Hello,

We're a young company working with wine growers. We need a small self-driving ground robot that runs between the vines and sprays a biostimulant on the soil beside each trunk. Growers are signed up for this spring, so the first units must reach them soon. We expect changes after the first season. We plan on 50 a year, as a mid-priced machine.

Liquid must reach at least 550 mm to one side of the machine's centre line, at 2.5 l/min or more, and stop between trunks. The rated payload is 25 kg on top of its own equipment, and the liquid counts towards it. The tank should hold at least 30 litres. People will fill it to the brim, so allow for 360 N of liquid.

Without the spraying arm the body may be 700 mm wide. The whole machine may be 1,000 mm long and 900 mm high, as nets hang low, and must turn in a 2 m headland. For loading into vans it should weigh under 100 kg empty. Our soils compact easily: keep mean ground pressure below 20 kPa, with 80 mm under the belly when full.

It works on slopes up to 15 degrees, slower there if need be, but must hold and stay upright. On the level we want 0.8 m/s full and 1.3 m/s empty, and four hours between charges. Allow 1,300 W of drive power at 48 V. Satellite reception is poor under the leaves.

It parks backwards against our charging post, 200 mm wide and 350 mm high. Two sprung pads, 10 mm across and 66 mm apart, stand out 15 mm at 290 mm above the ground.

Expect mud, dust, rain, a hose-down, and copper and lime residues. Emergency stops must follow ISO 13850, one of them at least 0.6 m up, and work even if the computer hangs.

Your workshop and suppliers are presumably the usual ones: machining, sheet metal, welding, coating, castings, mouldings, printing, rubber, wiring and electronics.

Regards

## Design

**1. What a brim-full rover asks for**

The mass budget is 76 kg dry. With 360 N of liquid that makes 113 kg. I calculate with 124 kg (1,216 N), which leaves 11 kg for growth.

- Climbing 15 degrees takes 1,216 × sin 15° = 315 N. Soft soil, assumed at 0.15 of the load pressing on it, adds 176 N: 491 N in all.
- A branch may push the spraying arm with 50 N.

**2. Soft soil and a short headland: tracks**

Four wheels at 20 kPa would each need 15,200 mm² on the ground. On a 300 x 100 mm tyre that is a patch 152 mm long, so the tyre flattens by 21 mm. Two tracks, 100 mm wide with 366 mm between the end road wheels, give 1,216 / 73,200 = 16.6 kPa.

Steered wheels on a 500 mm wheelbase at 35 degrees would swing the arm's tip round a radius of 500 / tan 35° + 658 = 1.37 m. Skid steering turns on the spot within a 1.65 m circle. At a friction of 0.7 it takes 0.7 × 1,216 × 0.366 / 4 / 0.444 = 175 N a track.

**3. Seeing past the tank: three storeys**

One lidar on top of the tank would fit under 900 mm. But the tank's edge would hide the ground nearer than about 2.3 m to the side, and so the feet of the nearest vines. Two lidars therefore stand below the tank, at opposite corners of a sensor plate and 590 mm apart. The electronics enclosure sits between them, and two uprights carry a deck 32 mm above their caps. The price is a high tank, with its top at 782 mm.

**4. Keeping a high tank upright**

I estimate the full centre of mass at 373 mm up and 157 mm behind the front road wheels. It tips forward at 157 / 373 = 0.42 g of slope and braking together. The base controller reads the slope and limits every command. On the level it allows 1 m/s and 0.25 g full, or 1.5 m/s empty. Both fall evenly to a fifth at 18 degrees. At 15 degrees that leaves 0.33 m/s and 0.08 g; with 0.27 for the slope the sum is 0.35.

**5. Drive in a 314 mm hull**

Motor, brake and encoder are 170 mm long, so two in line across the hull would need 340 mm before any gearbox. The motors lie lengthwise on 15:1 right-angle gearboxes instead.

- **Torque:** 650 W at 3,000 rpm is 2.07 N m, or about 28 N m at the sprocket after losses. On a 71 mm radius both tracks pull 789 N, against 491 N needed.
- **Speed:** 200 rpm gives 1.49 m/s.
- **Brakes:** 2 × 1 × 15 / 0.071 = 423 N, 1.3 times the 315 N that only holds the full rover on 15 degrees, so they also stop it there. The gearboxes' losses, about a tenth, help to brake and make it 423 / 0.9 = 470 N. On firm ground the tail would lift at 0.42 × 1,216 × cos 15° = 493 N. That is only 5% more, on estimated losses and an estimated centre of mass, so it isn't shown that the tail stays down; both have to be measured before release. Brakes of 1.5 N m would give 634 N. In an emergency stop on the level they would pitch the full rover by an estimated 13 degrees, if they bite within about 30 ms.
- **Shaft:** two 6005 bearings in a flanged housing keep track load off the gearbox. At 70 N m peak the strands pull about 1.4 kN. The outer bearing sees 1.4 × 59 / 20 = 4.1 kN, against about 6.5 kN static rating.

**6. Clods, and a track that stays on**

Rigid road wheels would pass each clod on to the tank. Three sprung arms a side give 30 mm of wheel travel. The front and rear springs (82 N/mm) also keep the track taut; the middle one (40 N/mm) doesn't have to.

A sprung idler would yield to the track's pull in reverse. This one is held by an M10 stud. In reverse at peak torque both strands at the idler pull about 1.2 kN, which puts some 1.7 kN on the stud: 29 MPa on 58 mm². It draws back 30 mm, so that the track can be lifted over it.

**7. Hull and frames**

The hull is a welded steel tub with 3 mm sides and 2 mm skins, closed by a gasketed lid. Each track beam bolts to three bosses, so its wheels, arms and rollers come off as a unit. Plates above the hull are aluminium to save mass. Slotted profile carries the kit and the tank, because both will be rearranged after the first season.

**8. Tank and spraying arm**

The tank is one polyethylene shell with a 4 mm wall. Welding it from sheet would put seams round the pump's pocket and the filler's well. Blow moulding needs a dearer mould than 50 a year repay. Two straps hold the tank down, and a peg in its floor stops it sliding.

A folding arm would add a joint and a moving hose. The fixed one makes the rover 966 mm wide, which the headland allows. Its nozzles stand 395 and 648 mm out. The arm's tubes are 316 stainless, since copper and lime pit aluminium.

**9. Power, stopping and docking**

A 48 V, 30 Ah battery sits forward, opposite the motors. Two mushroom buttons lie in series in the coil feed of contactor and brakes, so neither needs the computer. The upper one's box stands on a 30 mm riser, which puts the button's top at 633 mm. Straight on the deck it would be at 603 mm, with only 3 mm left for sag. Dock contacts sit 9 mm inside their block, behind a diode that keeps them dead. No cable or hose crosses a moving joint. All kit cables plug into the enclosure's rear wall.

**Bought parts:** gear motors, tracks, dampers, bearings, battery, drivers, lidars, computer, pump, valve, nozzles, plugs.

**Making, at 50 a year**

- **Plates, covers, hull skins:** laser-cut and bent. Bends keep one inner radius within a piece, and design changes cost only a new file.
- **Hull and enclosure:** welded, then coated with threads masked.
- **Shafts, hubs, wheels, bosses, tank fittings:** turned. Seats that must run true are cut in one chucking where possible.
- **Arms, slides, sprockets:** milled from plate, mostly from two sides.
- **Fenders, idler shoes, arm clamps, dock block, stop riser:** sintered nylon, with no tooling.
- **Tank:** rotationally moulded, with 3 degrees of draft in pocket and well, on which it shrinks.
- **Rails and crossbars:** sawn profile.

**Assembly and service**

1. Weld and coat the hull; fit the rear slope's switches and plugs.
2. Push in the bearing units from outside, lower each gear motor on to its shaft, fit the sprockets.
3. Build each beam on its outer plate and bolt it on. Draw the idler back, fit the track, tension it.
4. Fit dock, electronics shelf and battery; close the lid; fit the covers.
5. Build the sensor plate with lidars, enclosure and uprights, and screw it to the lid's rails.
6. Add deck, tank, arm and hose; draw the straps tight; test with water.

To open the hull, pull the link and aerial plugs, free the lamp's cable from the rail's slot, and lift kit and sprayer off together by four rail screws. Then slide the covers out and unscrew the lid.

**Check against the brief**

| Target | Verdict |
|---|---|
| Reach 550 mm | met, 648 mm |
| 2.5 l/min, off between trunks | tips rated 3.2 l/min at 3 bar; to be tested. Only the outer one, with 1.6 l/min, stands beyond 550 mm: if all 2.5 must come from there, it needs an 08 tip (3.2 l/min) and the inner one a plug. You would have to tell us |
| 25 kg payload, 360 N of liquid | a brim-full tank is 12 kg over the rating; to be proof-loaded |
| Tank 30 l | met, about 36 l |
| Body 700 wide, 1,000 long, 900 high | met: 616, 882, 785 mm |
| 2 m headland | met, 1.65 m |
| Under 100 kg empty | met on the 76 kg budget; to be weighed |
| 20 kPa | met, 16.6 kPa |
| 80 mm clearance, full | 90 mm at the drawn ride height; sag under a full tank to be measured |
| 15 degrees | pull met; holding and tipping to be tested |
| 0.8 m/s full, 1.3 m/s empty | met: 1.0 and 1.49 m/s |
| Four hours | about 4.7 h at an assumed 305 W; to be tested |
| 1,300 W, 48 V | met: two 48 V motors of 650 W |
| Charging post | pads reach the contacts, with 5 mm of play in height; sag and uneven ground to be tested |
| Emergency stops | top of the upper button at 633 mm, which leaves 33 mm for sag; height when full and circuit to be tested; the rear button still needs the yellow background of ISO 13850 |
| Mud, dust, rain, hose-down | to be tested |
| Copper and lime residues | open: rails, crossbars, strap stops, tank peg, beam spacers and wheel hubs are drawn in uncoated aluminium and must be coated, with their seats masked |
| Poor satellite reception | steers by lidars and an inertial unit, without satellites; to be tested under leaves |
| Mid price | not costed; bought parts and making to be priced before release |
| First units this spring | not shown; lead times of the tank's mould, tracks and gear motors to be asked for |

**Weak spots**

- An emergency stop at full load can still pitch the rover on soft soil. The soil's 182 N and the brakes' 470 N make 652 N, over the 0.42 × 1,216 = 511 N at which the tail lifts on the level. On 15 degrees it is 646 N against 493 N. Empty, the brakes alone give 470 / 746 = 0.63 g, and the empty rover's centre of mass isn't worked out yet. How far it pitches has to be worked out, full and empty, and tested. Stops are longer than with 1.5 N m brakes.
- It is slow on slopes.
- The rear stop button is only 0.3 m up.
- The arm doesn't give way. About 80 N at the outer nozzle bends its inner tube at the thread. Its mount must swing away and spring back, forward and rearward, at a tested force between a branch's 50 N and those 80 N. That adds a joint after all, which only the hose and the valve's cable will cross.

The model that follows still has the rigid arm mount. Please don't let a rover out among people until that is changed, and the new mount, the brakes and the upper stop button are tested.

design.py (build123d, millimetres) builds the pieces and their assembly, and ends with product, the parts list, where each made piece names the folder of its shop programs. Its other words: bodies: what moves as one, the first standing still; joins: how the copies of a body hold; joints: a tree, each at 0 in the pose drawn; stops: copies that meet at the end of a range; loops: pins that close a linkage; couples: gears, screws, belts and cables; rolls: how it runs on the floor; springs: their two ends; cables: drawn only; order: each copy with the way it comes from, and how far; show: about six seconds of the product at work; along: threaded on before the wire is fixed; carries: the load of its use; yearly: how many are made in a year; spec: the ratings, loads, sizes and flows of such a product; drives: what moves each axis; tools: tool points with their payload; tolerances: datums, sizes and fits that matter, by piece. Part 1 of 5:

FILE: design.py
"""Tracked vineyard spraying rover: skid-steered base, twin-lidar navigation kit and spot sprayer.

Sizes and places are given in the rover's own frame: x runs rearward, z up, and the spray boom reaches out on the left side (-y).
ROVER turns the whole so that the boom points to +x and the nose to -y.
"""

import functools
import math

from build123d import *


LEFT, RIGHT = -1, 1
SIDES = (LEFT, RIGHT)
CLEAR = {3: 3.4, 4: 4.5, 5: 5.5, 6: 6.6, 8: 8.4, 10: 10.5}  # clearance hole for each screw
PITCH = {3: 0.5, 4: 0.7, 5: 0.8, 6: 1, 8: 1.25, 10: 1.5, 12: 1.75}
PILOT = {3.5: 2.7, 4.2: 3.2}  # core hole for each thread-forming screw
LEAD_IN, CUT_PLAY = 0.5, 0.5  # chamfers, and the play between laser-cut pieces
EDGE_BREAK = 0.3  # on the cut edges of the plates that are gripped or reached past; it is left to the programs

# Hull
HULL_HALF, SIDE_T, SKIN_T, SKIN_R = 160, 3, 2, 2
BELLY_Z, HULL_TOP = 90, 324
BROW, STEP, NOSE, CHIN = (-210, HULL_TOP), (-228, 296), (-290, 268), (-205, BELLY_Z)
HEEL, TAIL, NAPE = (285, BELLY_Z), (338, 186), (214, HULL_TOP)
HULL_LIP, SEAM_X = 18, 40  # lips under the top frame, butt seam in the belly
HULL_IN = HULL_HALF - SIDE_T
FLOOR_Z = BELLY_Z + SKIN_T
FRAME_L, FRAME_T, HATCH = 416, 4, (348, 276)  # top frame and its opening
TOW_TAB, TOW_SLOT = (72, 130), (16, 34)
SEAL_T, SEAL_GAP = 3, 2  # foam gaskets, free and squeezed
LID_T = 4
LID_Z = HULL_TOP + FRAME_T + SEAL_GAP
LID_TOP = LID_Z + LID_T
SIDE_SCREWS_X, SIDE_SCREWS_Y = (-145, -55, 35, 125), 149
END_SCREWS = [(x, y) for x in (-185, 185) for y in (-60, 60)]
SIDE_SCREWS = [(x, side * SIDE_SCREWS_Y) for side in SIDES for x in SIDE_SCREWS_X]
LID_SCREWS = SIDE_SCREWS + END_SCREWS
BLIND_BOSS, BLIND_THREAD = (11, 9, 14), 10  # flange, shank and length of the bosses under both lids
MOUNTS = [(-165, 185), (20, 180), (130, 232)]  # bosses that carry each track beam
BOSS_D, BOSS_NECK, BOSS_SPIGOT, BOSS_THREAD = 50, 24, 16, 25

# Rear slope: places are (distance up from the tail, y)
ANTENNAS = [(s, side * 138) for side in SIDES for s in (30, 96)]
ANTENNA_HOLE, ANTENNA_L = 12, 150
LINK_AT, AERIALS_AT, DOCK_GLAND_AT = (26, -100), (26, 100), (50, -25)
GLAND_D, TWIN_PITCH = 16, 4.6
STOP_AT, ISOLATOR_AT, SOCKET_AT = (116, 97), (148, -97), (150, -52)
PANEL_HOLE, SOCKET_D = 22.3, 16  # 22 mm panel device to IEC 60947-5-1
REAR_PANEL, REAR_PANEL_SCREWS = (147, 183), [(170, side * y) for side in SIDES for y in (28, 145)]  # the black fascia under the lid
KNOB_ROOM, SOCKET_ROOM = 46, 28  # its cut-outs
DOCK_Z, DOCK_X, DOCK_SIZE = 270, 378, (50, 140, 42)
DOCK_POCKET, DOCK_CONTACT, DOCK_PITCH = (14, 60, 24), (5, 59, 23), 66
DOCK_WALL, CONTACT_POST = 7, (8, 12, 2.3)  # behind the contacts; the post's shank, its flange and the flange's thickness
LUG, LUG_REACH, LUG_BARREL = (4.3, 8, 0.8), 9, (5.5, 10)  # cable lug on the post
BRACKET_W, BRACKET_T, BRACKET_END = 68, 4, 145
BRACKET_STUDS = [(136, -20), (136, 20)]
DOCK_SCREWS = [(-34, -20), (-34, 20)]

# Tracks: w is measured outward from a track's centre plane
TRACK_Y, TRACK_W, CARCASS = 222, 100, 8
TREAD_COUNT, TREAD_H, TREAD_ROOT, TREAD_TIP, TREAD_SWEEP = 64, 10, 11, 7, 32
BAR_ROOT, BAR_TIP, BAR_H, BAR_W = 16, 4, 15, 45  # drive bars, whose ends guide the track between the wheels
WHEEL_D, WHEEL_IN, WHEEL_OUT, WHEEL_BORE = 112, 24, 48, 20
WHEEL_Z = TREAD_H + CARCASS + WHEEL_D / 2
WHEELS_X, ARM_LEADS = (-182, 24, 184), (-1, 1, 1)  # the front arm leads, the others trail
IDLER, SPROCKET = (-250, 228), (246, 184)
ROLLERS, ROLLER_D, ROLLER_IN, ROLLER_OUT = [(-78, 266), (170, 254)], 60, WHEEL_IN, WHEEL_OUT
RECESS_D, RECESS_W = 50, 33  # room for the axle nut under the wheel cap
CAP_D, CAP_T, CAP_PCD, CAP_SCREWS = 84, 2, 62, 6
HUB_FLANGE, HUB_FLANGE_W, HUB_FLANGE_PLAY = 74, (23, 31), 0.1  # the outer road wheel is bolted to it
AXLE_D, AXLE_HEAD, AXLE_THREAD = 15, (28, 4), 12
ROAD_AXLE_END, IDLER_AXLE_END = 47.7, 66
SPANNER_HOLES = (3, 21)  # in the axle's head, for a pin spanner
HUB_NOSE, HUB_COLLAR, HUB_BORE, HUB_TIGHT = 20, (34, 1.5), 15.1, 0.09
WHEEL_BEARING, ROLLER_BEARING, DRIVE_BEARING = (15, 35, 11), (8, 22, 7), (25, 47, 12)  # 6202, 608, 6005
WHEEL_CLIP, DRIVE_CLIP = (37, 1.6, 1.5, 3.4), (49.5, 1.85, 1.75, 4.4)  # DIN 472 groove, its width, ring thickness and height
ROLLER_TIGHT, ROLLER_BARB, SEAT_TIGHT, SHAFT_TIGHT = 0.08, 0.35, 0.02, 0.01  # the bearings' fits: N7 in aluminium, k5 on shafts
ROLLER_SEAT = (ROLLER_IN + ROLLER_OUT - ROLLER_BEARING[2]) / 2

# Track beam, suspension and tensioner
BEAM_IN, BEAM_T = 16.5, 5
BEAM_OUT = BEAM_IN + BEAM_T
BEAM_OUTLINE = [(-237, 149), (-135, 149), (-113, 103), (-45, 103), (-23, 149), (63, 149), (86, 103), (114, 103), (136, 149),
                (177, 170), (177, 225), (184, 244), (184, 264), (-48, 264), (-66, 276), (-92, 276), (-254, 252), (-254, 204), (-237, 188)]
BEAM_WINDOWS = [((22, 235), 104, 30), ((88, 180), 76, 30), ((-44, 178), 66, 30)]
BEAM_TIE = (-222, 163)
SLEEVE_D, SPACER_D, SPACER_SPIGOT, SPIGOT_PLAY = 11.95, 22, (14, 4), 0.2
ARM_L, ARM_DROOP, ARM_RANGE = 95, 28, (-7, 13)  # from the ride height down to the damper's end, and up to the bump stop's first touch
ARM_W, ARM_WEB, PIVOT_R, CARRIER_R, CARRIER_W = 30, 12, 13, 24, 42
ARM_WINDOW, ARM_WINDOW_AT, ARM_RELIEF, ARM_RELIEF_AT = 20, (42, 4), 40, (18, 58)  # the relief clears the clevis when the arm hangs
EAR, EAR_R, PIN_D = (62, 26), 10, 8
PIVOT_BUSH, EAR_BUSH = (12, 14, 12, 20), (8, 10, 12)
SHOCK_RISE = 100  # damper eye above the arm's pivot
SPRING_D, SPRING_WIRE, SPRING_COILS, SPRING_PRELOAD = 30, 5.5, 7.5, 9  # 82 N/mm, shot-peened; the front and rear arms also keep the track taut
MIDDLE_D, MIDDLE_WIRE, MIDDLE_COILS, MIDDLE_PRELOAD = 28, 4.5, 8, 7.5  # 40 N/mm
DAMPER_D, DAMPER_SEAT, ROD_D, BUFFER_H = 18, 14.5, 10, 8
CLEVIS_D, CLEVIS_TIP, CLEVIS_CROTCH, CLEVIS_SEAT, CLEVIS_TOP, CLEVIS_SPIGOT, CLEVIS_GAP = 24, -9, 26, 30, 38, 18.5, 12.6
SLIDE_W, SLIDE_H, SLIDE_L, TONGUE = 30, 32, 52, (26, 14)
SHOE, SHOE_LUG, SHOE_PLAY = (40, 24), (10, 4), 0.2  # the nylon shoes on the slide's tongues
SLIDE_RANGE = (-6, 30)  # the idler's travel: out to take up wear, back to free the track
TENSION_STUD, STUD_SUNK, SLIDE_THREAD, STUD_LOCK_H = 80, 21, 24, 5  # a thin nut locks the stud in the slide
ABUTMENT_T, ABUTMENT_H, ABUTMENT_TAB, NUT_WINDOW = 6, 38, 32, (12, 50)

# Drive: stations along the shaft are distances from the rover's centre plane
TEETH, SPROCKET_D, SPROCKET_T, NOTCH_D, NOTCH_R, TOOTH_R = 14, 134, 18, 17, 59, 2
SPROCKET_BORE, SPROCKET_PCD, SPROCKET_SCREWS, SPROCKET_HOLES = 36, 52, 6, (7, 12, 41)
SHAFT_END, SHAFT_STEP, BEARING_A, BEARING_B, HUB_START, HUB_END = 74, 152, 157, 177, 201, 237
SHAFT_IN_D, SHAFT_OUT_D, SHAFT_COLLAR, SHAFT_THREAD, SHAFT_PLAY = 20, 22, 30, 16, 0.03
GRIND_RELIEF = (24.4, 2)  # on each side of the collar
KEY, KEYS_AT, KEY_SUNK, KEY_PROUD = (28, 6), (130, 219), 3.5, 2.8  # DIN 6885 A
DRIVE_HUB_FLANGE, END_WASHER = (68, 7), (32, 4)
HOUSING_START, HOUSING_END, HOUSING_D, HOUSING_SPIGOT, HOUSING_LIP = 151.5, 199, 60, 56, 36
HOUSING_FLANGE, HOUSING_PCD = (114, 7), 84
HOUSING_RING, HOUSING_GROOVE = (98, 3), (97.6, 4, 2.3)  # O-ring outside the screws, and its groove's inner diameter, width and depth
OUTPUT_FLOAT, BEARING_SPACER = 1, (46.8, 41)  # gap at the shaft's step; the spacer's outside and bore
CLIP_ROOM = 0.25  # between the drive bearings and their circlip, which goes in however their widths add up
CLIP_FACE = BEARING_A - CLIP_ROOM
SHAFT_SEAL = (25, 40, 7)  # DIN 3760
GEAR_RATIO, GEARBOX_W, MOTOR_SQ, BRAKE_D = 15, 84, 80, 64
MOTOR_FACE, MOTOR_TAIL, BRAKE_TAIL, ENCODER_TAIL = -66, -181, -216, -236  # from the output axis
MOTOR_Y = HULL_IN - GEARBOX_W / 2
PLUG_Y, PLUG_Z = 55, 196  # sockets on the motor's inner side
PLUGS_X = {"motor": 156, "brake": 46, "encoder": 20}

# Side covers
COVER_Y, COVER_T, COVER_R, COVER_BEVEL, COVER_INNER = 287, 2, 6, 24, 139
COVER_TOP = LID_TOP + COVER_T
COVER_FRONT, COVER_PEAK, COVER_REAR = -188, 150, 216
COVER_EDGE = [(-212, 302), (-225, 279), (-150, 131), (213, 131), (290, 273), (222, 307)]
COVER_CORNER, TRIM_LIP, TRIM_BACK, TRIM_WALL = 14, 8, 2, 1.5
COVER_SLOTS, COVER_SLOT_W = [((-107, 222), (-69, 179)), ((-62, 222), (-33, 190)), ((-16, 222), (4, 200))], 11
PILLARS, PILLAR_D, PILLAR_THREAD = [(-102, 167), (166, 188)], 14, 13
FENDER_T, FENDER_TONGUE, FENDER_INNER = 5, (22, 9), 164
FRONT_FENDER, REAR_FENDER = (36, 18), (72, 26)  # run and drop
FENDER_SCREWS_Y = (182, 242)
FRONT_CHEEK, REAR_CHEEK = [(-174, 326), (-174, 296), (-188, 296), (-196, 304), (-224, 306), (-224, 315), (-188, 326)], [(196, 314), (196, 295), (213, 295), (213, 310)]
CHEEK_T, CHEEK_BOSS, CHEEK_SCREWS = 6, 10, [(-181, 302), (205, 301)]
KEEPER, KEEPER_PLAY = (9, 16, 4), 0.3  # neck, flange and height of the buttons under which the cover's top slides

# Inside the hull
BATTERY, BATTERY_X, TRAY_LIP = (168, 224, 185), -88, 22
BATTERY_Z = FLOOR_Z + SKIN_T
BATTERY_TOP = BATTERY_Z + BATTERY[2]
POSTS_X, POSTS_Y, POST_H = -30, 70, 14
HOLD_DOWN_W, HOLD_DOWN_FOOT, BEARER = 60, 137, (60, 20, 12)
BEARER_Y, BEARER_PITCH = 127, 32
LEDGE, LEDGE_Z, SHELF, SHELF_X, SHELF_T = (170, 35, 5), 232, (170, 272), 87, 3
SHELF_TOP = LEDGE_Z + SHELF_T
SHELF_SCREWS = [(x, side * 129) for side in SIDES for x in (10, 164)]
LEDGE_SCREWS = [(x - SHELF_X, HULL_IN - LEDGE[1] / 2 - y) for x, y in SHELF_SCREWS if y > 0]
EAR_T, EAR_L = 3, 10  # mounting ears of the bought modules
DRIVER, CONVERTER, CONTACTOR, FUSE_BLOCK, RECEIVER = (112, 66, 30), (56, 38, 26), (38, 40, 44), (48, 38, 30), (24, 26, 14)
DRIVERS_AT, CONTACTOR_AT, BASE_CONVERTER_AT, FUSE_BLOCK_AT, RECEIVER_AT = [(87, -99), (87, 99)], (146, 0), (96, -22), (106, 43), (128, -47)
BOARD, BOARD_HOLES, STANDOFF_L = (64, 88, 1.6), (56, 80), 10
BASE_BOARD_AT, BOARD_R = (38, 0), 2
BASE_PORTS = {"supply": (23, -27), "stop": (23, -9), "coil": (23, 9), "receiver": (23, 27), "link": (0, -35),
              "left brake": (-23, -27), "left can": (-23, -9), "right can": (-23, 9), "right brake": (-23, 27)}  # keyed plugs
KIT_PORTS = {"supply": (23, -27), "pump": (23, -9), "valve": (23, 9), "lamp": (23, 27), "level": (-23, 27), "can": (-23, -9), "link": (0, -35)}
GROMMET, GROMMETS = (20, 15), [(PLUGS_X[name], side * 53) for name in ("brake", "encoder") for side in SIDES]  # hole and bore
MOTOR_GROMMET, MOTOR_GROMMETS, MOTOR_PLUG_D = (25, 20), [(PLUGS_X["motor"], side * 53) for side in SIDES], 18  # the motor's plug passes it
DIODE, DIODE_AT = (24, 36, 12), (-22, -8)

# Slotted profile, 30 x 30 with slot 8
PROFILE, SLOT_W, SLOT_LIP, SLOT_ROOM, SLOT_DEEP, PROFILE_CORE = 30, 8.2, 2.2, 16.5, 9, 6.8
PAYLOAD_RAIL_L, PAYLOAD_RAIL_Y = 384, 115
PAYLOAD_FEET_X, PLATE_SCREWS_X = (-120, 120), (-176, 176)

# Navigation kit
PLATE_Z, PLATE_T = LID_TOP + PROFILE, 4
PLATE_TOP = PLATE_Z + PLATE_T
PLATE_HALF, PLATE_CORNER = [(-314, 75), (-268, 266), (-140, 266), (-70, 200), (70, 200), (130, 266), (268, 266), (292, 75)], 52
PLATE_WINDOW, LOBE_SLOT = (190, 130), (36, 7)
LIDAR_AT, LIDAR_D, LIDAR_BASE, LIDAR_WINDOW, LIDAR_H, LIDAR_RIBS = (214, 203), 102, 18, 60, 78, 60
LIDAR_PCD, PEDESTAL, PEDESTAL_BORE = 46, (92, 8), 25
LAMP, LAMP_AT = (38, 110, 32), (-266, 178)
LAMP_SCREWS = [(-262, 150), (-262, 180)]
PLATE_GROMMET, PLATE_GROMMET_AT = (12, 7), (225, 58)  # for the lamp's cable
BOX, BOX_X, BOX_T, BOX_R = (304, 240, 106), -3, 2, 3
RIM_T, RIM_OPENING, REACH_HOLE = 3, (262, 184), 11
BOX_LID_SCREWS = [(x, side * 104) for side in SIDES for x in (-105, 0, 105)] + [(side * 141, 0) for side in SIDES]
CHASSIS, CHASSIS_T, CHASSIS_STUDS, BOX_STUDS = (258, 180), 6, (240, 162), (270, 160)
CHASSIS_TOP = PLATE_TOP + BOX_T + CHASSIS_T
BOX_PLUGS = {"front lidar": (-86, 446), "link": (-58, 446), "pump": (-44, 420), "valve": (-8, 420), "stop": (4, 446),
             "level": (24, 420), "lamp": (58, 420), "aerials": (42, 446), "rear lidar": (86, 446)}  # y and z in the rear wall
COMPUTER, ROUTER, SPRAYER_CONVERTER = (110, 92, 40), (80, 58, 26), (56, 46, 28)
COMPUTER_AT, ROUTER_AT, KIT_CONVERTER_AT, SPRAYER_CONVERTER_AT, KIT_BOARD_AT = (-64, -26), (-62, 54), (28, -51), (76, -51), (64, 35)
TERMINALS, TERMINALS_AT = (96, 20, 20), (112, 0)
TERMINAL_WAYS = {"sprayer": -36, "kit": -12, "can": 12, "stop": 36}  # a pair of ways for each circuit of the link
UPRIGHT_X, UPRIGHT_Y, UPRIGHT_T, UPRIGHT_FOOT, UPRIGHT_FLANGE = 8, 135, 3, 35, 47
UPRIGHT_HALVES, UPRIGHT_FLARE, UPRIGHT_TOE = (190, 146, 158), 40, 158  # half lengths at foot, waist and top, and at the foot's edge
WINDOW_Z, WINDOW_MID, WINDOW_SIDE = (16, 102), 45, (69, 121)
FOOT_SCREWS_X, FOOT_SCREWS_Y, DECK_SCREWS_X, DECK_SCREWS_Y = (-110, 0, 110), 156, (-135, 45, -45, 135), 99
DECK_Z, DECK_T, DECK_X, DECK_HALF, DECK_CORNER, DECK_WINDOW = 486, 4, (-312, 325), 255, 60, (420, 176)
DECK_TOP = DECK_Z + DECK_T
STOP_BOX, STOP_BOX_AT, STOP_BOX_FEET = (68, 68, 74), (-40, 215), (40, 54)  # on the side away from the spray
STOP_RISER, STOP_TUNNEL = 30, (36, 22)  # lifts the mushroom's top to 633 mm, so that it stays above 0.6 m when the springs sag

# Sprayer
RAIL_Y, RAIL_X, RAIL_FEET_X, CROSSBAR_L = 125, (-350, 463), (-235, 265), 610
RAIL_Z = DECK_TOP + PROFILE / 2
CROSSBAR_X, FRONT_BAR_X = RAIL_X[1] + PROFILE / 2, RAIL_X[0] - PROFILE / 2
STRAPS_X, STRAP_W, STRAP_T, STRAP_STOP = (-287, 191), 25, 1.5, (30, 22, 3)
LONG_STOP_L, LONG_STOP_PITCH = 48, 24  # the stops toward the tank's ends have a spare hole
TANK_X, TANK_HALF, TANK_Z, TANK_WAIST, TANK_TOP, TANK_WALL = (-370, 250), 138, DECK_TOP + PROFILE, 706, 782, 4
TANK_SETBACK, TANK_PLAN_R, TANK_TOP_R, TANK_WAIST_R, TANK_FOOT_R, TANK_BLEND = 16, 36, 26, 32, 14, 8
TANK_LUG, TANK_LUG_IN, TANK_LUG_R, TANK_LUG_BLEND = (44, 717), 2, 8, 3  # width and top of the lug on each end's ledge
TANK_GRIP, TANK_GRIP_R, TANK_GRIP_BLEND = (18, 124, 30), 16, 6  # depth, width and height of the recess in the front upper edge
TANK_DRAFT = 3  # in the pump's pocket and the filler's well
PEG, PEG_X, PEG_THREAD, DIMPLE = (30, 50), -255, 18, (35, 33, 24)  # the dimple's mouth, floor and depth
POCKET_Z, POCKET_X, POCKET_Y, NOTCH_Y = 712, (-34, 92), 48, -58
FILLER_X, FILLER_WELL, FILLER_HOLE, FILLER_THREAD = -175, (150, 22), 84, (96, 3)
DRAIN_Z, DRAIN_HOLE, DRAIN_THREAD = 551, 18, (24, 2)
NECK_FLANGE, NECK_L, CAP_WALL = 3, 16, 5
PICKUP_AT, PICKUP_HOLE, PICKUP_H, DIP_TUBE = (-10, -98), 18, 14, (12, 2, 178)
PUMP_AT, PUMP_Z, PUMP_HEAD, PUMP_MOTOR = (33, -98), 748, 48, (46, 92)
PUMP_HEAD_L, PUMP_SWITCH, SWITCH_THREAD = 40, (32, 14, 34), 9  # the head's length, and the pressure switch's cover with its screw
STRAINER_D, STRAINER_BORE, STRAINER_THREAD, STRAINER_Z = 28, 19, (24, 1.5), (-14, 9, 18)  # floor, shoulder and rim above the pump's ports
SCREEN, SCREEN_SEAT, STRAINER_CAP = (14, 12), 4, (30, 8, 3)  # the cap's diameter, depth and top
PUMP_PAD, PUMP_PAD_Y, PUMP_FEET = (80, 70, 10), -22, (62, 50)
HOSE_D, HOSE_BORE = 13, 8
BOOM_X, BOOM_Z, BOOM_D, BOOM_BORE, BOOM_PITCH, BOOM_THREAD = 490, 464, 12, 6, 1, 12
BOOM_PILOT, BOOM_SOCKET, O_RING, O_GROOVE = (10, 8), 22, (8, 1), (8.4, 1.4, 1.5)  # the groove's floor, width and land
BOOM_INSERT, JAM_NUT = BOOM_THREAD + BOOM_PILOT[1], (18, 6)  # ISO 4035, one at each end of a tube
TUBE_THREAD = BOOM_INSERT + JAM_NUT[1] + 2
TUBE_L, COUPLING, TEE_Y, TEE_L, ELBOW_Y = 172, (20, 34), -395, 52, -648
DROP_D, DROP_L, NOZZLE_CAP = 14, 42, (20, 16)
CLAMPS_Y, CLAMP_W, VALVE_L = (-294, -259), 20, 56
VALVE_BORE, PLUNGER, VALVE_STROKE = 6, (8, 24), 8
RATCHET, RATCHET_Z = (34, 84, 44), 536
LEVEL_X = 130


# Places worked out from the sizes
def polar(length, angle):
    return length * math.cos(math.radians(angle)), length * math.sin(math.radians(angle))


def ring(count, diameter, first=0):
    return [polar(diameter / 2, first + 360 * k / count) for k in range(count)]


def grid(size, centre=(0, 0)):
    return [(centre[0] + i * size[0] / 2, centre[1] + j * size[1] / 2) for i in (-1, 1) for j in (-1, 1)]


def ear_from_pivot(lift):
    """The damper's lower pin, for a trailing arm that is lifted by so many degrees."""
    return polar(math.hypot(*EAR), math.degrees(math.atan2(EAR[1], EAR[0])) - ARM_DROOP + lift)


ARM_RUN, ARM_DROP = polar(ARM_L, ARM_DROOP)
PIVOTS = [(x - lead * ARM_RUN, WHEEL_Z + ARM_DROP) for x, lead in zip(WHEELS_X, ARM_LEADS)]
SHOCK_TOPS = [(x, z + SHOCK_RISE) for x, z in PIVOTS]
SHOCK_PINS = [(x + lead * ear_from_pivot(0)[0], z + ear_from_pivot(0)[1]) for (x, z), lead in zip(PIVOTS, ARM_LEADS)]
SHOCK_L = math.dist(ear_from_pivot(0), (0, SHOCK_RISE))
SHOCK_RANGE = [SHOCK_L - math.dist(ear_from_pivot(lift), (0, SHOCK_RISE)) for lift in ARM_RANGE]
SPRING_L = SHOCK_L - DAMPER_SEAT - CLEVIS_SEAT
DAMPER_L = SHOCK_L - CLEVIS_TOP - BUFFER_H - SHOCK_RANGE[1]
SHOE_X = SLIDE_L - SHOE[0] / 2
NUT_X = IDLER[0] + SLIDE_L + SLIDE_RANGE[1] + STUD_LOCK_H + CUT_PLAY + ABUTMENT_T + NUT_WINDOW[0] / 2
ABUTMENTS_X = [NUT_X + way * (NUT_WINDOW[0] + ABUTMENT_T) / 2 for way in (-1, 1)]
BEAM_BOLTS = [*PIVOTS, *SHOCK_TOPS, BEAM_TIE]
SLOPE_UP = Vector(NAPE[0] - TAIL[0], 0, NAPE[1] - TAIL[1]).normalized()
SLOPE_OUT = Vector(SLOPE_UP.Z, 0, -SLOPE_UP.X)
SLOPE = Plane((TAIL[0], 0, TAIL[1]), SLOPE_UP, SLOPE_OUT)
TRACK_WHEELS = [(SPROCKET, SPROCKET_D / 2), (ROLLERS[1], ROLLER_D / 2), (ROLLERS[0], ROLLER_D / 2), (IDLER, WHEEL_D / 2),
                ((WHEELS_X[0], WHEEL_Z), WHEEL_D / 2), ((WHEELS_X[2], WHEEL_Z), WHEEL_D / 2)]
ROVER = Rot(0, 0, 90)
LOW, HIGH = (Align.CENTER, Align.CENTER, Align.MIN), (Align.CENTER, Align.CENTER, Align.MAX)


# Sketches and features that several pieces share
def outline(points, radius=0, plane=Plane.XY):
    """A closed polygon with one corner radius, or one for each corner."""
    with BuildSketch(plane) as sketch:
        with BuildLine():
            if radius:
                FilletPolyline(*points, radius=radius, close=True)
            else:
                Polyline(*points, close=True)
        make_face()
    return sketch.sketch


def half(*points):
    """Half of a turned piece's section, as (radius, z)."""
    return outline(points, plane=Plane.XZ)


def band(path, left, right, radius, plane=Plane.XY):
    """The section of a bent strip that reaches so far to the left and right of a path, with this inner radius."""
    ways = [(Vector(*b) - Vector(*a)).normalized() for a, b in zip(path, path[1:])]
    normals = [Vector(-w.Y, w.X) for w in ways]
    mitres = [normals[0], *((a + b) / (1 + a.dot(b)) for a, b in zip(normals, normals[1:])), normals[-1]]
    turns_left = [a.cross(b).Z > 0 for a, b in zip(ways, ways[1:])]
    radii = [[0, *(radius + (left + right) * (turn != inner) for turn in turns_left), 0] for inner in (True, False)]
    flanks = [[Vector(*p) + m * reach for p, m in zip(path, mitres)] for reach in (left, -right)]
    return outline(flanks[0] + flanks[1][::-1], radii[0] + radii[1][::-1], plane)


def wraps(wheels):
    """Where a belt that runs anticlockwise round (centre, radius) wheels meets and leaves each, as angles."""
    leaves = []
    for (a, ra), (b, rb) in zip(wheels, wheels[1:] + wheels[:1]):
        leaves.append(math.degrees(math.atan2(b[1] - a[1], b[0] - a[0]) - math.acos((ra - rb) / math.dist(a, b))))
    return [(leaves[k - 1], leaves[k - 1] + (leave - leaves[k - 1]) % 360) for k, leave in enumerate(leaves)]


def belt(wheels, grow=0, plane=Plane.XY):
    """All that a belt round the wheels encloses."""
    arcs = [[Vector(*centre) + Vector(*polar(r + grow, angle)) for angle in (a, (a + b) / 2, b)] for (centre, r), (a, b) in zip(wheels, wraps(wheels))]
    with BuildSketch(plane) as sketch:
        with BuildLine():
            for arc, following in zip(arcs, arcs[1:] + arcs[:1]):
                ThreePointArc(*arc)
                Line(arc[2], following[0])
        make_face()
    return sketch.sketch


def drill(spots, d, depth=None, plane=Plane.XY):
    """Holes against the plane's normal: right through, or so deep."""
    with Locations(plane), Locations(*spots):
        Cylinder(d / 2, depth or 2000, align=HIGH if depth else Align.CENTER, mode=Mode.SUBTRACT)


def tap(spots, d, depth, plane=Plane.XY):
    """Blind tapped holes; the core hole runs three pitches deeper."""
    drill(spots, d, depth, plane)
    drill(spots, d - PITCH[d], depth + 3 * PITCH[d], plane)


def block(size, place=(0, 0, 0), mode=Mode.ADD):
    """A box that stands on the place."""
    with Locations(place):
        Box(*size, align=LOW, mode=mode)


def rod(d, start, end, mode=Mode.ADD):
    """A cylinder from one point to another."""
    way = Vector(end) - Vector(start)
    with Locations(Plane(start, z_dir=way)):
        Cylinder(d / 2, way.length, align=LOW, mode=mode)


def disc(d, z0, z1, mode=Mode.ADD):
    rod(d, (0, 0, z0), (0, 0, z1), mode)


def hexagon(across_flats, z):
    with BuildSketch(Plane.XY.offset(z)) as sketch:
        RegularPolygon(across_flats / 2, 6, major_radius=False)
    return sketch.sketch


def tube_section(outer, bore, z0, z1, edge=0.3):
    """Half section of a plain sleeve with broken outer edges."""
    r = outer / 2
    return half((bore / 2, z0), (r - edge, z0), (r, z0 + edge), (r, z1 - edge), (r - edge, z1), (bore / 2, z1))


def on_slope(spots):
    """Places on the rear slope, in its plane's coordinates."""
    return [(s, y * SLOPE.y_dir.Y) for s, y in spots]


# Hull: a welded steel tub
def make_hull_side():
    with BuildPart() as side:
        extrude(outline([BROW, STEP, NOSE, CHIN, HEEL, TAIL, NAPE], SKIN_R + SKIN_T), amount=SIDE_T / 2, both=True)
        drill([SPROCKET], HOUSING_SPIGOT + 0.3)
        drill([Vector(*SPROCKET) + Vector(*spot) for spot in ring(4, HOUSING_PCD, 45)], CLEAR[6])
        drill(MOUNTS, BOSS_SPIGOT + 0.3)
    return side.part


def make_hull_front():
    path = [(BROW[0] + HULL_LIP, HULL_TOP), BROW, STEP, NOSE, CHIN, (SEAM_X, BELLY_Z)]
    with BuildPart() as front:
        extrude(band(path, SKIN_T, 0, SKIN_R, Plane.XZ), amount=HULL_IN, both=True)
    return front.part


def make_hull_rear():
    path = [(SEAM_X, BELLY_Z), HEEL, TAIL, NAPE, (NAPE[0] - HULL_LIP, HULL_TOP)]
    with BuildPart() as rear:
        extrude(band(path, SKIN_T, 0, SKIN_R, Plane.XZ), amount=HULL_IN, both=True)
        for spots, d in ((ANTENNAS, ANTENNA_HOLE + 0.3), ([DOCK_GLAND_AT], GLAND_D + 0.3), ([STOP_AT, ISOLATOR_AT], PANEL_HOLE),
                         ([SOCKET_AT, LINK_AT, AERIALS_AT], SOCKET_D + 0.3), (BRACKET_STUDS, STUD[0]), (REAR_PANEL_SCREWS, BLIND_BOSS[1] + 0.3)):
            drill(on_slope(spots), d, SKIN_T, SLOPE)
    return rear.part


def make_rear_panel():
    """Stands on four blind bosses; x runs up the slope."""
    with BuildPart() as fascia:
        with BuildSketch() as blank:
            with Locations((sum(REAR_PANEL) / 2, 0)):
                Rectangle(REAR_PANEL[1] - REAR_PANEL[0], 2 * HULL_IN)
            for spot, d in zip(on_slope([ISOLATOR_AT, SOCKET_AT]), (KNOB_ROOM, SOCKET_ROOM)):
                with Locations(spot):
                    Circle(d / 2, mode=Mode.SUBTRACT)
            fillet([v for v in blank.vertices() if min(abs(v.X - edge) for edge in REAR_PANEL) < 0.01], 2)
        extrude(amount=SKIN_T)
        drill(on_slope(REAR_PANEL_SCREWS), CLEAR[5])
    return fascia.part


def make_top_frame():
    reach, width = TOW_TAB
    with BuildPart() as frame:
        with BuildSketch():
            RectangleRounded(FRAME_L, 2 * HULL_HALF, 4)
            add(outline([(-FRAME_L / 2 + 10, -width * 0.8), (-FRAME_L / 2 - reach, -width / 3), (-FRAME_L / 2 - reach, width / 3), (-FRAME_L / 2 + 10, width * 0.8)], [0, 25, 25, 0]))
            with Locations((-FRAME_L / 2 - reach + 1.5 * TOW_SLOT[0], 0)):
                SlotOverall(TOW_SLOT[1], TOW_SLOT[0], rotation=90, mode=Mode.SUBTRACT)
            RectangleRounded(*HATCH, 2, mode=Mode.SUBTRACT)
        extrude(amount=FRAME_T)
        drill(LID_SCREWS, BLIND_BOSS[1] + 0.3)
    return frame.part


def blind_boss():
    """Its flange stops a lid when the foam is squeezed by a third, and no water follows the screw into its blind thread."""
    flange, body, length = BLIND_BOSS[0] / 2, BLIND_BOSS[1] / 2, BLIND_BOSS[2]
    with BuildPart() as boss:
        revolve(half((0, -length), (body - LEAD_IN, -length), (body, LEAD_IN - length), (body, 0), (flange, 0), (flange, SEAL_GAP), (0, SEAL_GAP)), Axis.Z)
        tap([(0, 0)], 5, BLIND_THREAD, Plane.XY.offset(SEAL_GAP))
    return boss.part


def make_lid_boss():
    return blind_boss()


def make_beam_boss():
    """z = 0 on the hull side; the beam bears on the far end."""
    length, spigot = TRACK_Y - BEAM_OUT - HULL_HALF, BOSS_SPIGOT / 2
    with BuildPart() as boss:
        revolve(half((0, -SIDE_T), (spigot - LEAD_IN, -SIDE_T), (spigot, LEAD_IN - SIDE_T), (spigot, 0), (BOSS_D / 2, 0), (BOSS_D / 2, 3), (BOSS_NECK / 2, 11),
                     (BOSS_NECK / 2, length - LEAD_IN), (BOSS_NECK / 2 - LEAD_IN, length), (0, length)), Axis.Z)
        tap([(0, 0)], 10, BOSS_THREAD, Plane.XY.offset(length))
    return boss.part


def make_ledge():
    with BuildPart() as ledge:
        block(LEDGE)
        drill(LEDGE_SCREWS, 5)
    return ledge.part


def make_battery_tray():
    end = BATTERY[0] / 2 + SKIN_R
    with BuildPart() as tray:
        extrude(band([(-end, TRAY_LIP), (-end, SKIN_T), (end, SKIN_T), (end, TRAY_LIP)], 0, SKIN_T, SKIN_R, Plane.XZ), amount=BATTERY[1] / 2 - 10, both=True)
        with BuildSketch():
            RectangleRounded(BATTERY[0] - 50, BATTERY[1] - 70, 15)
        extrude(amount=SKIN_T, mode=Mode.SUBTRACT)
    return tray.part


def make_bearer():
    with BuildPart() as bearer:
        block(BEARER)
        drill([(side * BEARER_PITCH / 2, 0) for side in SIDES], 6)
    return bearer.part


def make_battery_strap():
    """A hat that presses the battery into its tray through a foam pad."""
    y, foot, top = BATTERY[1] / 2 + 1, FLOOR_Z + BEARER[2], BATTERY_TOP + SEAL_GAP
    with BuildPart() as strap:
        extrude(band([(-HOLD_DOWN_FOOT, foot), (-y - SKIN_T, foot), (-y - SKIN_T, top), (y + SKIN_T, top), (y + SKIN_T, foot), (HOLD_DOWN_FOOT, foot)], SKIN_T, 0, SKIN_R, Plane.YZ),
                amount=HOLD_DOWN_W / 2, both=True)
        drill(grid((BEARER_PITCH, 2 * BEARER_Y)), CLEAR[6])
    return strap.part


def make_battery_pad():
    with BuildPart() as pad:
        block((HOLD_DOWN_W, BATTERY[1] - 20, SEAL_T))
    return pad.part


def make_lid():
    with BuildPart() as lid:
        with BuildSketch():
            RectangleRounded(FRAME_L, 2 * HULL_HALF, 4)
        extrude(amount=LID_T)
        drill(LID_SCREWS, CLEAR[5])
        drill([(x, side * PAYLOAD_RAIL_Y) for side in SIDES for x in PAYLOAD_FEET_X], CLEAR[6])
    return lid.part


def make_lid_gasket():
    with BuildPart() as gasket:
        with BuildSketch():
            RectangleRounded(FRAME_L - 2, 2 * HULL_HALF - 2, 4)
            RectangleRounded(HATCH[0] + 2, HATCH[1] + 2, 4, mode=Mode.SUBTRACT)
        extrude(amount=SEAL_T)
        drill(LID_SCREWS, BLIND_BOSS[0] + CUT_PLAY)
    return gasket.part


def ears(size, centre, turned=False):
    """The two screws of a bought module."""
    reach = size[0] / 2 + EAR_L / 2
    return [(centre[0] + (0 if turned else way * reach), centre[1] + (way * reach if turned else 0)) for way in SIDES]


SHELF_MODULES = [(DRIVER, DRIVERS_AT[0], False), (DRIVER, DRIVERS_AT[1], False), (CONTACTOR, CONTACTOR_AT, True),
                 (CONVERTER, BASE_CONVERTER_AT, True), (FUSE_BLOCK, FUSE_BLOCK_AT, False)]
KIT_MODULES = [(COMPUTER, COMPUTER_AT, False), (ROUTER, ROUTER_AT, False), (CONVERTER, KIT_CONVERTER_AT, True),
               (SPRAYER_CONVERTER, SPRAYER_CONVERTER_AT, True), (TERMINALS, TERMINALS_AT, True)]
SHELF_NUTS, CHASSIS_THREADS = ([spot for unit in modules for spot in ears(*unit)] for modules in (SHELF_MODULES, KIT_MODULES))


def make_shelf():
    """Carries the drivers and takes their heat; x and y are the rover's."""
    with BuildPart() as shelf:
        with BuildSketch(), Locations((SHELF_X, 0)):
            RectangleRounded(*SHELF, 4)
        extrude(amount=SHELF_T)
        drill(SHELF_SCREWS, CLEAR[5])
        drill(SHELF_NUTS, CLINCH[4][1])
        drill(grid(BOARD_HOLES, BASE_BOARD_AT), STANDOFF_D)
        drill(GROMMETS, GROMMET[0])
        drill(MOTOR_GROMMETS, MOTOR_GROMMET[0])
    return shelf.part


def make_board():
    with BuildPart() as board:
        with BuildSketch():
            RectangleRounded(*BOARD[:2], BOARD_R)
        extrude(amount=BOARD[2])
        drill(grid(BOARD_HOLES), 3.2)
    return board.part


def make_base_controller():
    return make_board()


def make_sprayer_board():
    return make_board()


# Docking contacts on the rear slope
def make_dock_bracket():
    foot = SLOPE.from_local_coords((BRACKET_END, 0))
    knee = SLOPE.from_local_coords(((DOCK_Z - BRACKET_T - TAIL[1]) / SLOPE_UP.Z, 0))
    with BuildPart() as bracket:
        extrude(band([(foot.X, foot.Z), (knee.X, knee.Z), (DOCK_X - 8, knee.Z)], BRACKET_T, 0, BRACKET_T, Plane.XZ), amount=BRACKET_W / 2, both=True)
        drill(on_slope(BRACKET_STUDS), CLEAR[5], BRACKET_T, SLOPE.offset(BRACKET_T))
        drill([(DOCK_X + x, y) for x, y in DOCK_SCREWS], CLEAR[4])
    return bracket.part


def make_dock_block():
    """x = 0 is the face that meets the charging station."""
    depth, width, height = DOCK_SIZE
    wall = DOCK_POCKET[0] + DOCK_WALL
    with BuildPart() as dock:
        block(DOCK_SIZE, (-depth / 2, 0, 0))
        fillet(dock.edges().filter_by(Axis.X), 3)
        for y in (-DOCK_PITCH / 2, DOCK_PITCH / 2):
            block(DOCK_POCKET, (-DOCK_POCKET[0] / 2, y, (height - DOCK_POCKET[2]) / 2), Mode.SUBTRACT)
            block((depth - wall, DOCK_POCKET[1], DOCK_POCKET[2]), (-(depth + wall) / 2, y, 13), Mode.SUBTRACT)  # room for the cable lug
            rod(CONTACT_POST[0] + 0.3, (0, y, height / 2), (-depth, y, height / 2), Mode.SUBTRACT)
        drill([(x, -y) for x, y in DOCK_SCREWS], PILOT[4.2], 11.5, Plane((0, 0, 0), (1, 0, 0), (0, 0, -1)))
    return dock.part


def make_dock_contact():
    with BuildPart() as contact:
        with BuildSketch():
            RectangleRounded(*DOCK_CONTACT[1:], 2)
        extrude(amount=DOCK_CONTACT[0])
        drill([(0, 0)], 4)
    return contact.part


def make_contact_post():
    """Passes through the block's wall, so that the screw clamps lug, post and contact metal to metal; z = 0 on the contact."""
    (shank_d, flange_d, thick), bore = CONTACT_POST, CLEAR[4] / 2
    with BuildPart() as post:
        revolve(half((bore, 0), (shank_d / 2 - 0.3, 0), (shank_d / 2, 0.3), (shank_d / 2, DOCK_WALL), (flange_d / 2, DOCK_WALL), (flange_d / 2, DOCK_WALL + thick), (bore, DOCK_WALL + thick)), Axis.Z)
    return post.part


# Drive line: z is the distance from the rover's centre plane
def make_bearing_housing():
    """The flange sits on the hull metal to metal, sealed by an O-ring round all five holes; the spigot passes through the hull and centres the gearbox."""
    seat, seal, lip, body = (DRIVE_BEARING[1] - SEAT_TIGHT) / 2, SHAFT_SEAL[1] / 2, HOUSING_LIP / 2, HOUSING_D / 2
    spigot, flange = HOUSING_SPIGOT / 2 - 0.025, HOUSING_FLANGE[0] / 2
    face, shoulder, seal_floor = HULL_HALF, BEARING_B + DRIVE_BEARING[2], HOUSING_END - SHAFT_SEAL[2] - 0.5
    groove, (width, depth) = HOUSING_GROOVE[0] / 2, HOUSING_GROOVE[1:]
    with BuildPart() as housing:
        revolve(half((seat + LEAD_IN, HOUSING_START), (spigot - LEAD_IN, HOUSING_START), (spigot, HOUSING_START + LEAD_IN), (spigot, face), (flange, face),
                     (flange, face + HOUSING_FLANGE[1]), (body, face + HOUSING_FLANGE[1]), (body, HOUSING_END - 1), (body - 1, HOUSING_END), (seal + 0.4, HOUSING_END),
                     (seal, HOUSING_END - 1), (seal, seal_floor), (lip, seal_floor), (lip, shoulder), (seat, shoulder), (seat, HOUSING_START + LEAD_IN)), Axis.Z)
        disc(DRIVE_CLIP[0], CLIP_FACE - DRIVE_CLIP[1], CLIP_FACE, Mode.SUBTRACT)
        revolve(half((groove, face), (groove + width, face), (groove + width, face + depth), (groove, face + depth)), Axis.Z, mode=Mode.SUBTRACT)
        drill(ring(4, HOUSING_PCD, 45), CLEAR[6])
    return housing.part


def make_bearing_spacer():
    """Lies between the outer rings and is as long as the shaft's collar, so that the press doesn't pass through the balls."""
    with BuildPart() as spacer:
        revolve(tube_section(*BEARING_SPACER, BEARING_A + DRIVE_BEARING[2], BEARING_B), Axis.Z)
    return spacer.part


def make_drive_shaft():
    """The track of the seal's lip is hardened, and ground with all four seats. The housing alone locates the shaft: its keyed inner end floats in the gearbox."""
    inner, seat, collar, outer = (SHAFT_IN_D - SHAFT_PLAY) / 2, (DRIVE_BEARING[0] + SHAFT_TIGHT) / 2, SHAFT_COLLAR / 2, (SHAFT_OUT_D - SHAFT_PLAY) / 2
    collar_start, end = BEARING_A + DRIVE_BEARING[2], HUB_END - 1
    with BuildPart() as shaft:
        revolve(half((0, SHAFT_END), (inner - 1, SHAFT_END), (inner, SHAFT_END + 1), (inner, SHAFT_STEP), (seat - LEAD_IN, SHAFT_STEP), (seat, SHAFT_STEP + 1), (seat, collar_start),
                     (collar, collar_start), (collar, BEARING_B), (seat, BEARING_B), (seat, HUB_START - 1), (seat - 0.4, HUB_START), (outer, HUB_START), (outer, end - 1),
                     (outer - 1, end), (0, end)), Axis.Z)
        for start in (collar_start - GRIND_RELIEF[1], BEARING_B):
            revolve(tube_section(2 * SHAFT_COLLAR, GRIND_RELIEF[0], start, start + GRIND_RELIEF[1]), Axis.Z, mode=Mode.SUBTRACT)
        for station, d in zip(KEYS_AT, (SHAFT_IN_D, SHAFT_OUT_D)):
            with BuildSketch(Plane((d / 2 - KEY_SUNK, 0, station), (0, 0, 1), (1, 0, 0))):
                SlotOverall(*KEY)
            extrude(amount=KEY[1], mode=Mode.SUBTRACT)
        tap([(0, 0)], 8, SHAFT_THREAD, Plane.XY.offset(end))
    return shaft.part


def make_sprocket_hub():
    bore, pilot, flange = SHAFT_OUT_D / 2, SPROCKET_BORE / 2 - 0.025, DRIVE_HUB_FLANGE[0] / 2
    face = TRACK_Y - SPROCKET_T / 2
    back = face - DRIVE_HUB_FLANGE[1]
    with BuildPart() as hub:
        revolve(half((bore + 0.3, HUB_START), (pilot - LEAD_IN, HUB_START), (pilot, HUB_START + LEAD_IN), (pilot, back), (flange, back), (flange, face), (pilot, face),
                     (pilot, HUB_END - 1), (pilot - 1, HUB_END), (bore, HUB_END), (bore, HUB_START + 0.3)), Axis.Z)
        block((bore + KEY_PROUD, KEY[1], HUB_END), ((bore + KEY_PROUD) / 2, 0, 0), Mode.SUBTRACT)
        drill(ring(SPROCKET_SCREWS, SPROCKET_PCD, 30), 6)
    return hub.part

def make_sprocket():
    """The notches have straight flanks, which take the bars at their roots."""
    count, d, r = SPROCKET_HOLES
    with BuildPart() as sprocket:
        with BuildSketch() as teeth:
            Circle(SPROCKET_D / 2)
            with PolarLocations(NOTCH_R + NOTCH_D / 2, TEETH):
                SlotCenterToCenter(NOTCH_D, NOTCH_D, mode=Mode.SUBTRACT)
            fillet([v for v in teeth.vertices() if math.hypot(v.X, v.Y) > SPROCKET_D / 2 - 0.01], TOOTH_R)
        extrude(amount=SPROCKET_T / 2, both=True)
        drill([(0, 0)], SPROCKET_BORE)
        chamfer([e for e in sprocket.faces().sort_by(Axis.Z)[0].edges().filter_by(GeomType.CIRCLE) if abs(e.radius - SPROCKET_BORE / 2) < 0.01], 0.4)
        drill(ring(SPROCKET_SCREWS, SPROCKET_PCD, 30), CLEAR[6])
        drill(ring(count, 2 * r, 180 / TEETH), d)
    return sprocket.part


def make_end_washer():
    with BuildPart() as washer:
        disc(END_WASHER[0], 0, END_WASHER[1])
        drill([(0, 0)], CLEAR[8])
    return washer.part


# Running gear: flat pieces are drawn as seen from the left, z across the track
def shoe_way():
    """The forked slot in which the idler's shoe runs; the step in its upper edge catches the shoe's lug at the outer end of the travel."""
    mouth, low, high = -SHOE[0], -(SHOE[1] + CUT_PLAY) / 2, (SHOE[1] + CUT_PLAY) / 2
    step, end = SLIDE_L - SHOE_LUG[0] + SLIDE_RANGE[0], SLIDE_L + SLIDE_RANGE[1]
    return Pos(*IDLER) * outline([(mouth, low), (end, low), (end, high + SHOE_LUG[1]), (step, high + SHOE_LUG[1]), (step, high), (mouth, high)])


def make_beam_plate():
    with BuildPart() as plate:
        with BuildSketch():
            add(outline(BEAM_OUTLINE, 12))
            for centre, length, height in BEAM_WINDOWS:
                with Locations(centre):
                    SlotOverall(length, height, mode=Mode.SUBTRACT)
            add(shoe_way(), mode=Mode.SUBTRACT)
            with Locations((NUT_X, IDLER[1])):
                Rectangle(NUT_WINDOW[0] + 2 * ABUTMENT_T, ABUTMENT_TAB + CUT_PLAY, mode=Mode.SUBTRACT)
                RectangleRounded(*NUT_WINDOW, 3, mode=Mode.SUBTRACT)  # for the spanner
        extrude(amount=BEAM_T / 2, both=True)
        drill(BEAM_BOLTS + ROLLERS, CLEAR[8])
        drill(MOUNTS, SPACER_SPIGOT[0] + SPIGOT_PLAY)
        drill(PILLARS, CLEAR[6])
    return plate.part


def make_pivot_sleeve():
    with BuildPart() as sleeve:
        revolve(tube_section(SLEEVE_D, CLEAR[8], -BEAM_IN, BEAM_IN), Axis.Z)
    return sleeve.part


def make_beam_spacer():
    """Its spigots stand in both beam plates and hold them in line."""
    r, spigot, end = SPACER_D / 2, SPACER_SPIGOT[0] / 2, BEAM_IN + SPACER_SPIGOT[1]
    profile = [(CLEAR[10] / 2, end), (spigot - LEAD_IN, end), (spigot, end - LEAD_IN), (spigot, BEAM_IN), (r, BEAM_IN)]
    with BuildPart() as spacer:
        revolve(half(*profile, *[(radius, -z) for radius, z in profile[::-1]]), Axis.Z)
    return spacer.part


def make_roller_spacer():
    with BuildPart() as spacer:
        revolve(tube_section(SLEEVE_D, CLEAR[8], BEAM_OUT, ROLLER_SEAT), Axis.Z)
    return spacer.part


def make_top_roller():
    """The bearing is pressed past a barb, which keeps the roller on it when the plastic has crept."""
    r, race, behind = ROLLER_D / 2, ROLLER_BEARING[1] / 2, ROLLER_SEAT + ROLLER_BEARING[2] + 0.1
    seat, barb, lip, mouth = race - ROLLER_TIGHT / 2, race - ROLLER_BARB, race - 2, race + 0.3
    with BuildPart() as roller:
        revolve(half((lip, ROLLER_IN), (r - 1.5, ROLLER_IN), (r, ROLLER_IN + 1.5), (r, ROLLER_OUT - 1.5), (r - 1.5, ROLLER_OUT), (mouth, ROLLER_OUT),
                     (mouth, behind + 2.5), (barb, behind + 0.6), (barb, behind), (seat, behind), (seat, ROLLER_SEAT), (lip, ROLLER_SEAT)), Axis.Z)
    return roller.part


def bearing_backs(width):
    """How far the inner faces of two wheel bearings lie from the middle of a carrier of this width."""
    return width / 2 - WHEEL_BEARING[2]


def bearing_seat(x, width):
    """One bore for two wheel bearings; each is pressed in from its own side, up to a circlip."""
    seat, land = WHEEL_BEARING[1] - SEAT_TIGHT, bearing_backs(width) - WHEEL_CLIP[2]
    drill([(x, 0)], seat)
    for way in SIDES:
        rod(WHEEL_CLIP[0], (x, 0, way * land), (x, 0, way * (land + WHEEL_CLIP[1])), Mode.SUBTRACT)
        lead_in(x, seat, way * width / 2)


def lead_in(x, d, top):
    with Locations(Plane((x, 0, top), z_dir=(0, 0, top))):
        Cone(d / 2, d / 2 + LEAD_IN, LEAD_IN, align=HIGH, mode=Mode.SUBTRACT)


ARM_CIRCLES = [((0, 0), PIVOT_R), ((ARM_L, 0), CARRIER_R), (EAR, EAR_R)]


def make_swing_arm():
    with BuildPart() as arm:
        with BuildSketch() as web:
            add(belt(ARM_CIRCLES))
            with Locations(ARM_RELIEF_AT):
                Circle(ARM_RELIEF, mode=Mode.SUBTRACT)
            fillet([v for v in web.vertices() if abs(math.dist((v.X, v.Y), ARM_RELIEF_AT) - ARM_RELIEF) < 0.01], 20)
        extrude(amount=ARM_WEB / 2, both=True)
        for ((x, _), r), width in zip(ARM_CIRCLES, (ARM_W, CARRIER_W)):
            rod(2 * r, (x, 0, -width / 2), (x, 0, width / 2))
        bearing_seat(ARM_L, CARRIER_W)
        drill([(0, 0)], PIVOT_BUSH[1])
        lead_in(0, PIVOT_BUSH[1], ARM_W / 2)
        drill([EAR], EAR_BUSH[1])
        drill([ARM_WINDOW_AT], ARM_WINDOW)
    return arm.part


def make_clevis():
    """The pin lies along x through the origin; the spring stands on the flange."""
    body, flange, spigot = CLEVIS_D / 2, SPRING_D / 2, CLEVIS_SPIGOT / 2
    with BuildPart() as clevis:
        revolve(half((0, CLEVIS_TIP), (body - 2, CLEVIS_TIP), (body, CLEVIS_TIP + 2), (body, CLEVIS_CROTCH + 1), (flange, CLEVIS_CROTCH + 1), (flange, CLEVIS_SEAT),
                     (spigot, CLEVIS_SEAT), (spigot, CLEVIS_TOP - 1), (spigot - 1, CLEVIS_TOP), (0, CLEVIS_TOP)), Axis.Z)
        block((CLEVIS_GAP, SPRING_D, CLEVIS_CROTCH - CLEVIS_TIP), (0, 0, CLEVIS_TIP), Mode.SUBTRACT)
        drill([(0, 0)], 8, CLEVIS_TOP - CLEVIS_CROTCH, Plane.XY.offset(CLEVIS_TOP))
        drill([(0, 0)], PIN_D + 0.1, plane=Plane.YZ)
    return clevis.part


def coil_spring(d, wire):
    with BuildPart() as spring:
        disc(d, 0, SPRING_L)
        drill([(0, 0)], d - 2 * wire)
    return spring.part


def make_spring():
    return coil_spring(SPRING_D, SPRING_WIRE)


def make_middle_spring():
    """The track doesn't pull on the middle arm, so its spring is softer."""
    return coil_spring(MIDDLE_D, MIDDLE_WIRE)


def make_idler_slide():
    """The tension stud is fast in its rear face, so that the nut both pushes the idler out and draws it back."""
    with BuildPart() as slide:
        with BuildSketch() as body:
            Circle(CARRIER_R)
            Rectangle(SLIDE_L, SLIDE_H, align=(Align.MIN, Align.CENTER))
            fillet([v for v in body.vertices() if 0 < v.X < CARRIER_R], 10)
        extrude(amount=SLIDE_W / 2, both=True)
        with BuildSketch(), Locations((SHOE_X, 0)):
            SlotOverall(*TONGUE)
        extrude(amount=BEAM_OUT, both=True)
        bearing_seat(0, SLIDE_W)
        tap([(0, 0)], 10, SLIDE_THREAD, Plane.YZ.offset(SLIDE_L))
    return slide.part


def slide_shoe(side):
    """Sits on a tongue of the slide, trapped by its flange, and runs in the beam plate on that side."""
    (length, height), (lug, rise) = SHOE, SHOE_LUG
    front, top = SLIDE_L - length, height / 2
    with BuildPart() as shoe:
        with BuildSketch(Plane.XY.offset(SLIDE_W / 2)), Locations((SHOE_X, 0)):
            RectangleRounded(length, SLIDE_H + 2 * rise, 3)
        extrude(amount=BEAM_IN - SHOE_PLAY - SLIDE_W / 2)
        extrude(outline([(front, -top), (SLIDE_L, -top), (SLIDE_L, top + rise), (SLIDE_L - lug, top + rise), (SLIDE_L - lug, top), (front, top)], [2, 1, 1, 0, 0, 2], Plane.XY.offset(SLIDE_W / 2)),
                amount=BEAM_OUT - SLIDE_W / 2, dir=(0, 0, 1))
        with BuildSketch(), Locations((SHOE_X, 0)):
            SlotOverall(TONGUE[0] + SHOE_PLAY, TONGUE[1] + SHOE_PLAY)
        extrude(amount=BEAM_OUT, mode=Mode.SUBTRACT)
        if side == RIGHT:
            mirror(about=Plane.XY, mode=Mode.REPLACE)
    return shoe.part


def make_left_shoe():
    return slide_shoe(LEFT)


def make_right_shoe():
    return slide_shoe(RIGHT)


def make_abutment():
    """Two of these trap the tensioner's nut; their tabs stand in the beam plates."""
    with BuildPart() as abutment:
        with BuildSketch():
            Rectangle(2 * BEAM_IN - CUT_PLAY, ABUTMENT_H)
            Rectangle(2 * BEAM_OUT, ABUTMENT_TAB)
        extrude(amount=ABUTMENT_T / 2, both=True)
        drill([(0, 0)], CLEAR[10])
    return abutment.part


WHEEL_TREAD = [(WHEEL_D / 2 - 2, WHEEL_IN), (WHEEL_D / 2, WHEEL_IN + 2), (WHEEL_D / 2, WHEEL_OUT - 2), (WHEEL_D / 2 - 2, WHEEL_OUT)]


def make_wheel():
    """Acetal, which doesn't swell off its hub; it lies between the hub's collar and the axle's head or washer."""
    bore = WHEEL_BORE / 2
    with BuildPart() as wheel:
        revolve(half((bore + LEAD_IN, WHEEL_IN), *WHEEL_TREAD, (bore, WHEEL_OUT), (bore, WHEEL_IN + LEAD_IN)), Axis.Z)
    return wheel.part


def make_capped_wheel():
    """Centred on the rim of its hub's flange, and clamped to it under the cap by six screws."""
    r, recess, seat, face = WHEEL_D / 2, RECESS_D / 2, (HUB_FLANGE + HUB_FLANGE_PLAY) / 2, HUB_FLANGE_W[1]
    with BuildPart() as wheel:
        revolve(half((seat + LEAD_IN, WHEEL_IN), *WHEEL_TREAD, (recess, WHEEL_OUT), (recess, face), (seat, face), (seat, WHEEL_IN + LEAD_IN)), Axis.Z)
        drill(ring(CAP_SCREWS, CAP_PCD), CLEAR[4])
    return wheel.part


def make_wheel_cap():
    with BuildPart() as cap:
        disc(CAP_D, 0, CAP_T)
        drill(ring(CAP_SCREWS, CAP_PCD), CLEAR[4])
    return cap.part


def hub_nose(carrier_w):
    """The end that bears on a bearing's inner ring."""
    tip = carrier_w / 2
    return [(HUB_BORE / 2, tip), (HUB_NOSE / 2 - 0.3, tip), (HUB_NOSE / 2, tip + 0.3)]


def wheel_bush(carrier_w):
    """A bush that takes the axle's clamp, so that the plastic wheel doesn't; the wheel's seat is knurled."""
    collar, seat, back = HUB_COLLAR[0] / 2, (WHEEL_BORE + HUB_TIGHT) / 2, WHEEL_IN - HUB_COLLAR[1]
    with BuildPart() as hub:
        revolve(half(*hub_nose(carrier_w), (HUB_NOSE / 2, back), (collar, back), (collar, WHEEL_IN), (seat, WHEEL_IN), (seat, WHEEL_OUT - 1), (seat - 0.4, WHEEL_OUT), (HUB_BORE / 2, WHEEL_OUT)), Axis.Z)
    return hub.part


def make_long_hub():
    return wheel_bush(CARRIER_W)


def make_idler_hub():
    return wheel_bush(SLIDE_W)


def ring_spacer(carrier_w):
    """Lies between the inner rings, so that the axle's clamp doesn't pass through the balls."""
    with BuildPart() as spacer:
        revolve(tube_section(HUB_NOSE, HUB_BORE, -bearing_backs(carrier_w), bearing_backs(carrier_w)), Axis.Z)
    return spacer.part


def make_axle_spacer():
    return ring_spacer(CARRIER_W)


def make_idler_spacer():
    return ring_spacer(SLIDE_W)


def make_short_hub():
    flange, boss, (back, face) = HUB_FLANGE / 2, AXLE_HEAD[0] / 2, HUB_FLANGE_W
    with BuildPart() as hub:
        revolve(half(*hub_nose(CARRIER_W), (HUB_NOSE / 2, back), (flange, back), (flange, face - LEAD_IN), (flange - LEAD_IN, face), (boss, face), (boss, RECESS_W), (HUB_BORE / 2, RECESS_W)), Axis.Z)
        drill(ring(CAP_SCREWS, CAP_PCD), 4)
    return hub.part


AXLE_RELIEF = (9.4, 3)  # thread undercut


def axle(hub_end, end):
    head, shank, thread, relief = AXLE_HEAD[0] / 2, (AXLE_D + SHAFT_TIGHT) / 2, AXLE_THREAD / 2, AXLE_RELIEF[0] / 2
    back, step = -WHEEL_OUT - AXLE_HEAD[1], hub_end - 1
    with BuildPart() as shaft:
        revolve(half((0, back), (head - 1, back), (head, back + 1), (head, -WHEEL_OUT), (shank, -WHEEL_OUT), (shank, step - LEAD_IN), (shank - LEAD_IN, step),
                     (thread, step), (thread, end - 1.2), (thread - 1.2, end), (0, end)), Axis.Z)
        revolve(half((relief, step), (thread, step), (thread, step + AXLE_RELIEF[1]), (relief, step + AXLE_RELIEF[1])), Axis.Z, mode=Mode.SUBTRACT)
        drill(ring(2, SPANNER_HOLES[1]), SPANNER_HOLES[0])
    return shaft.part
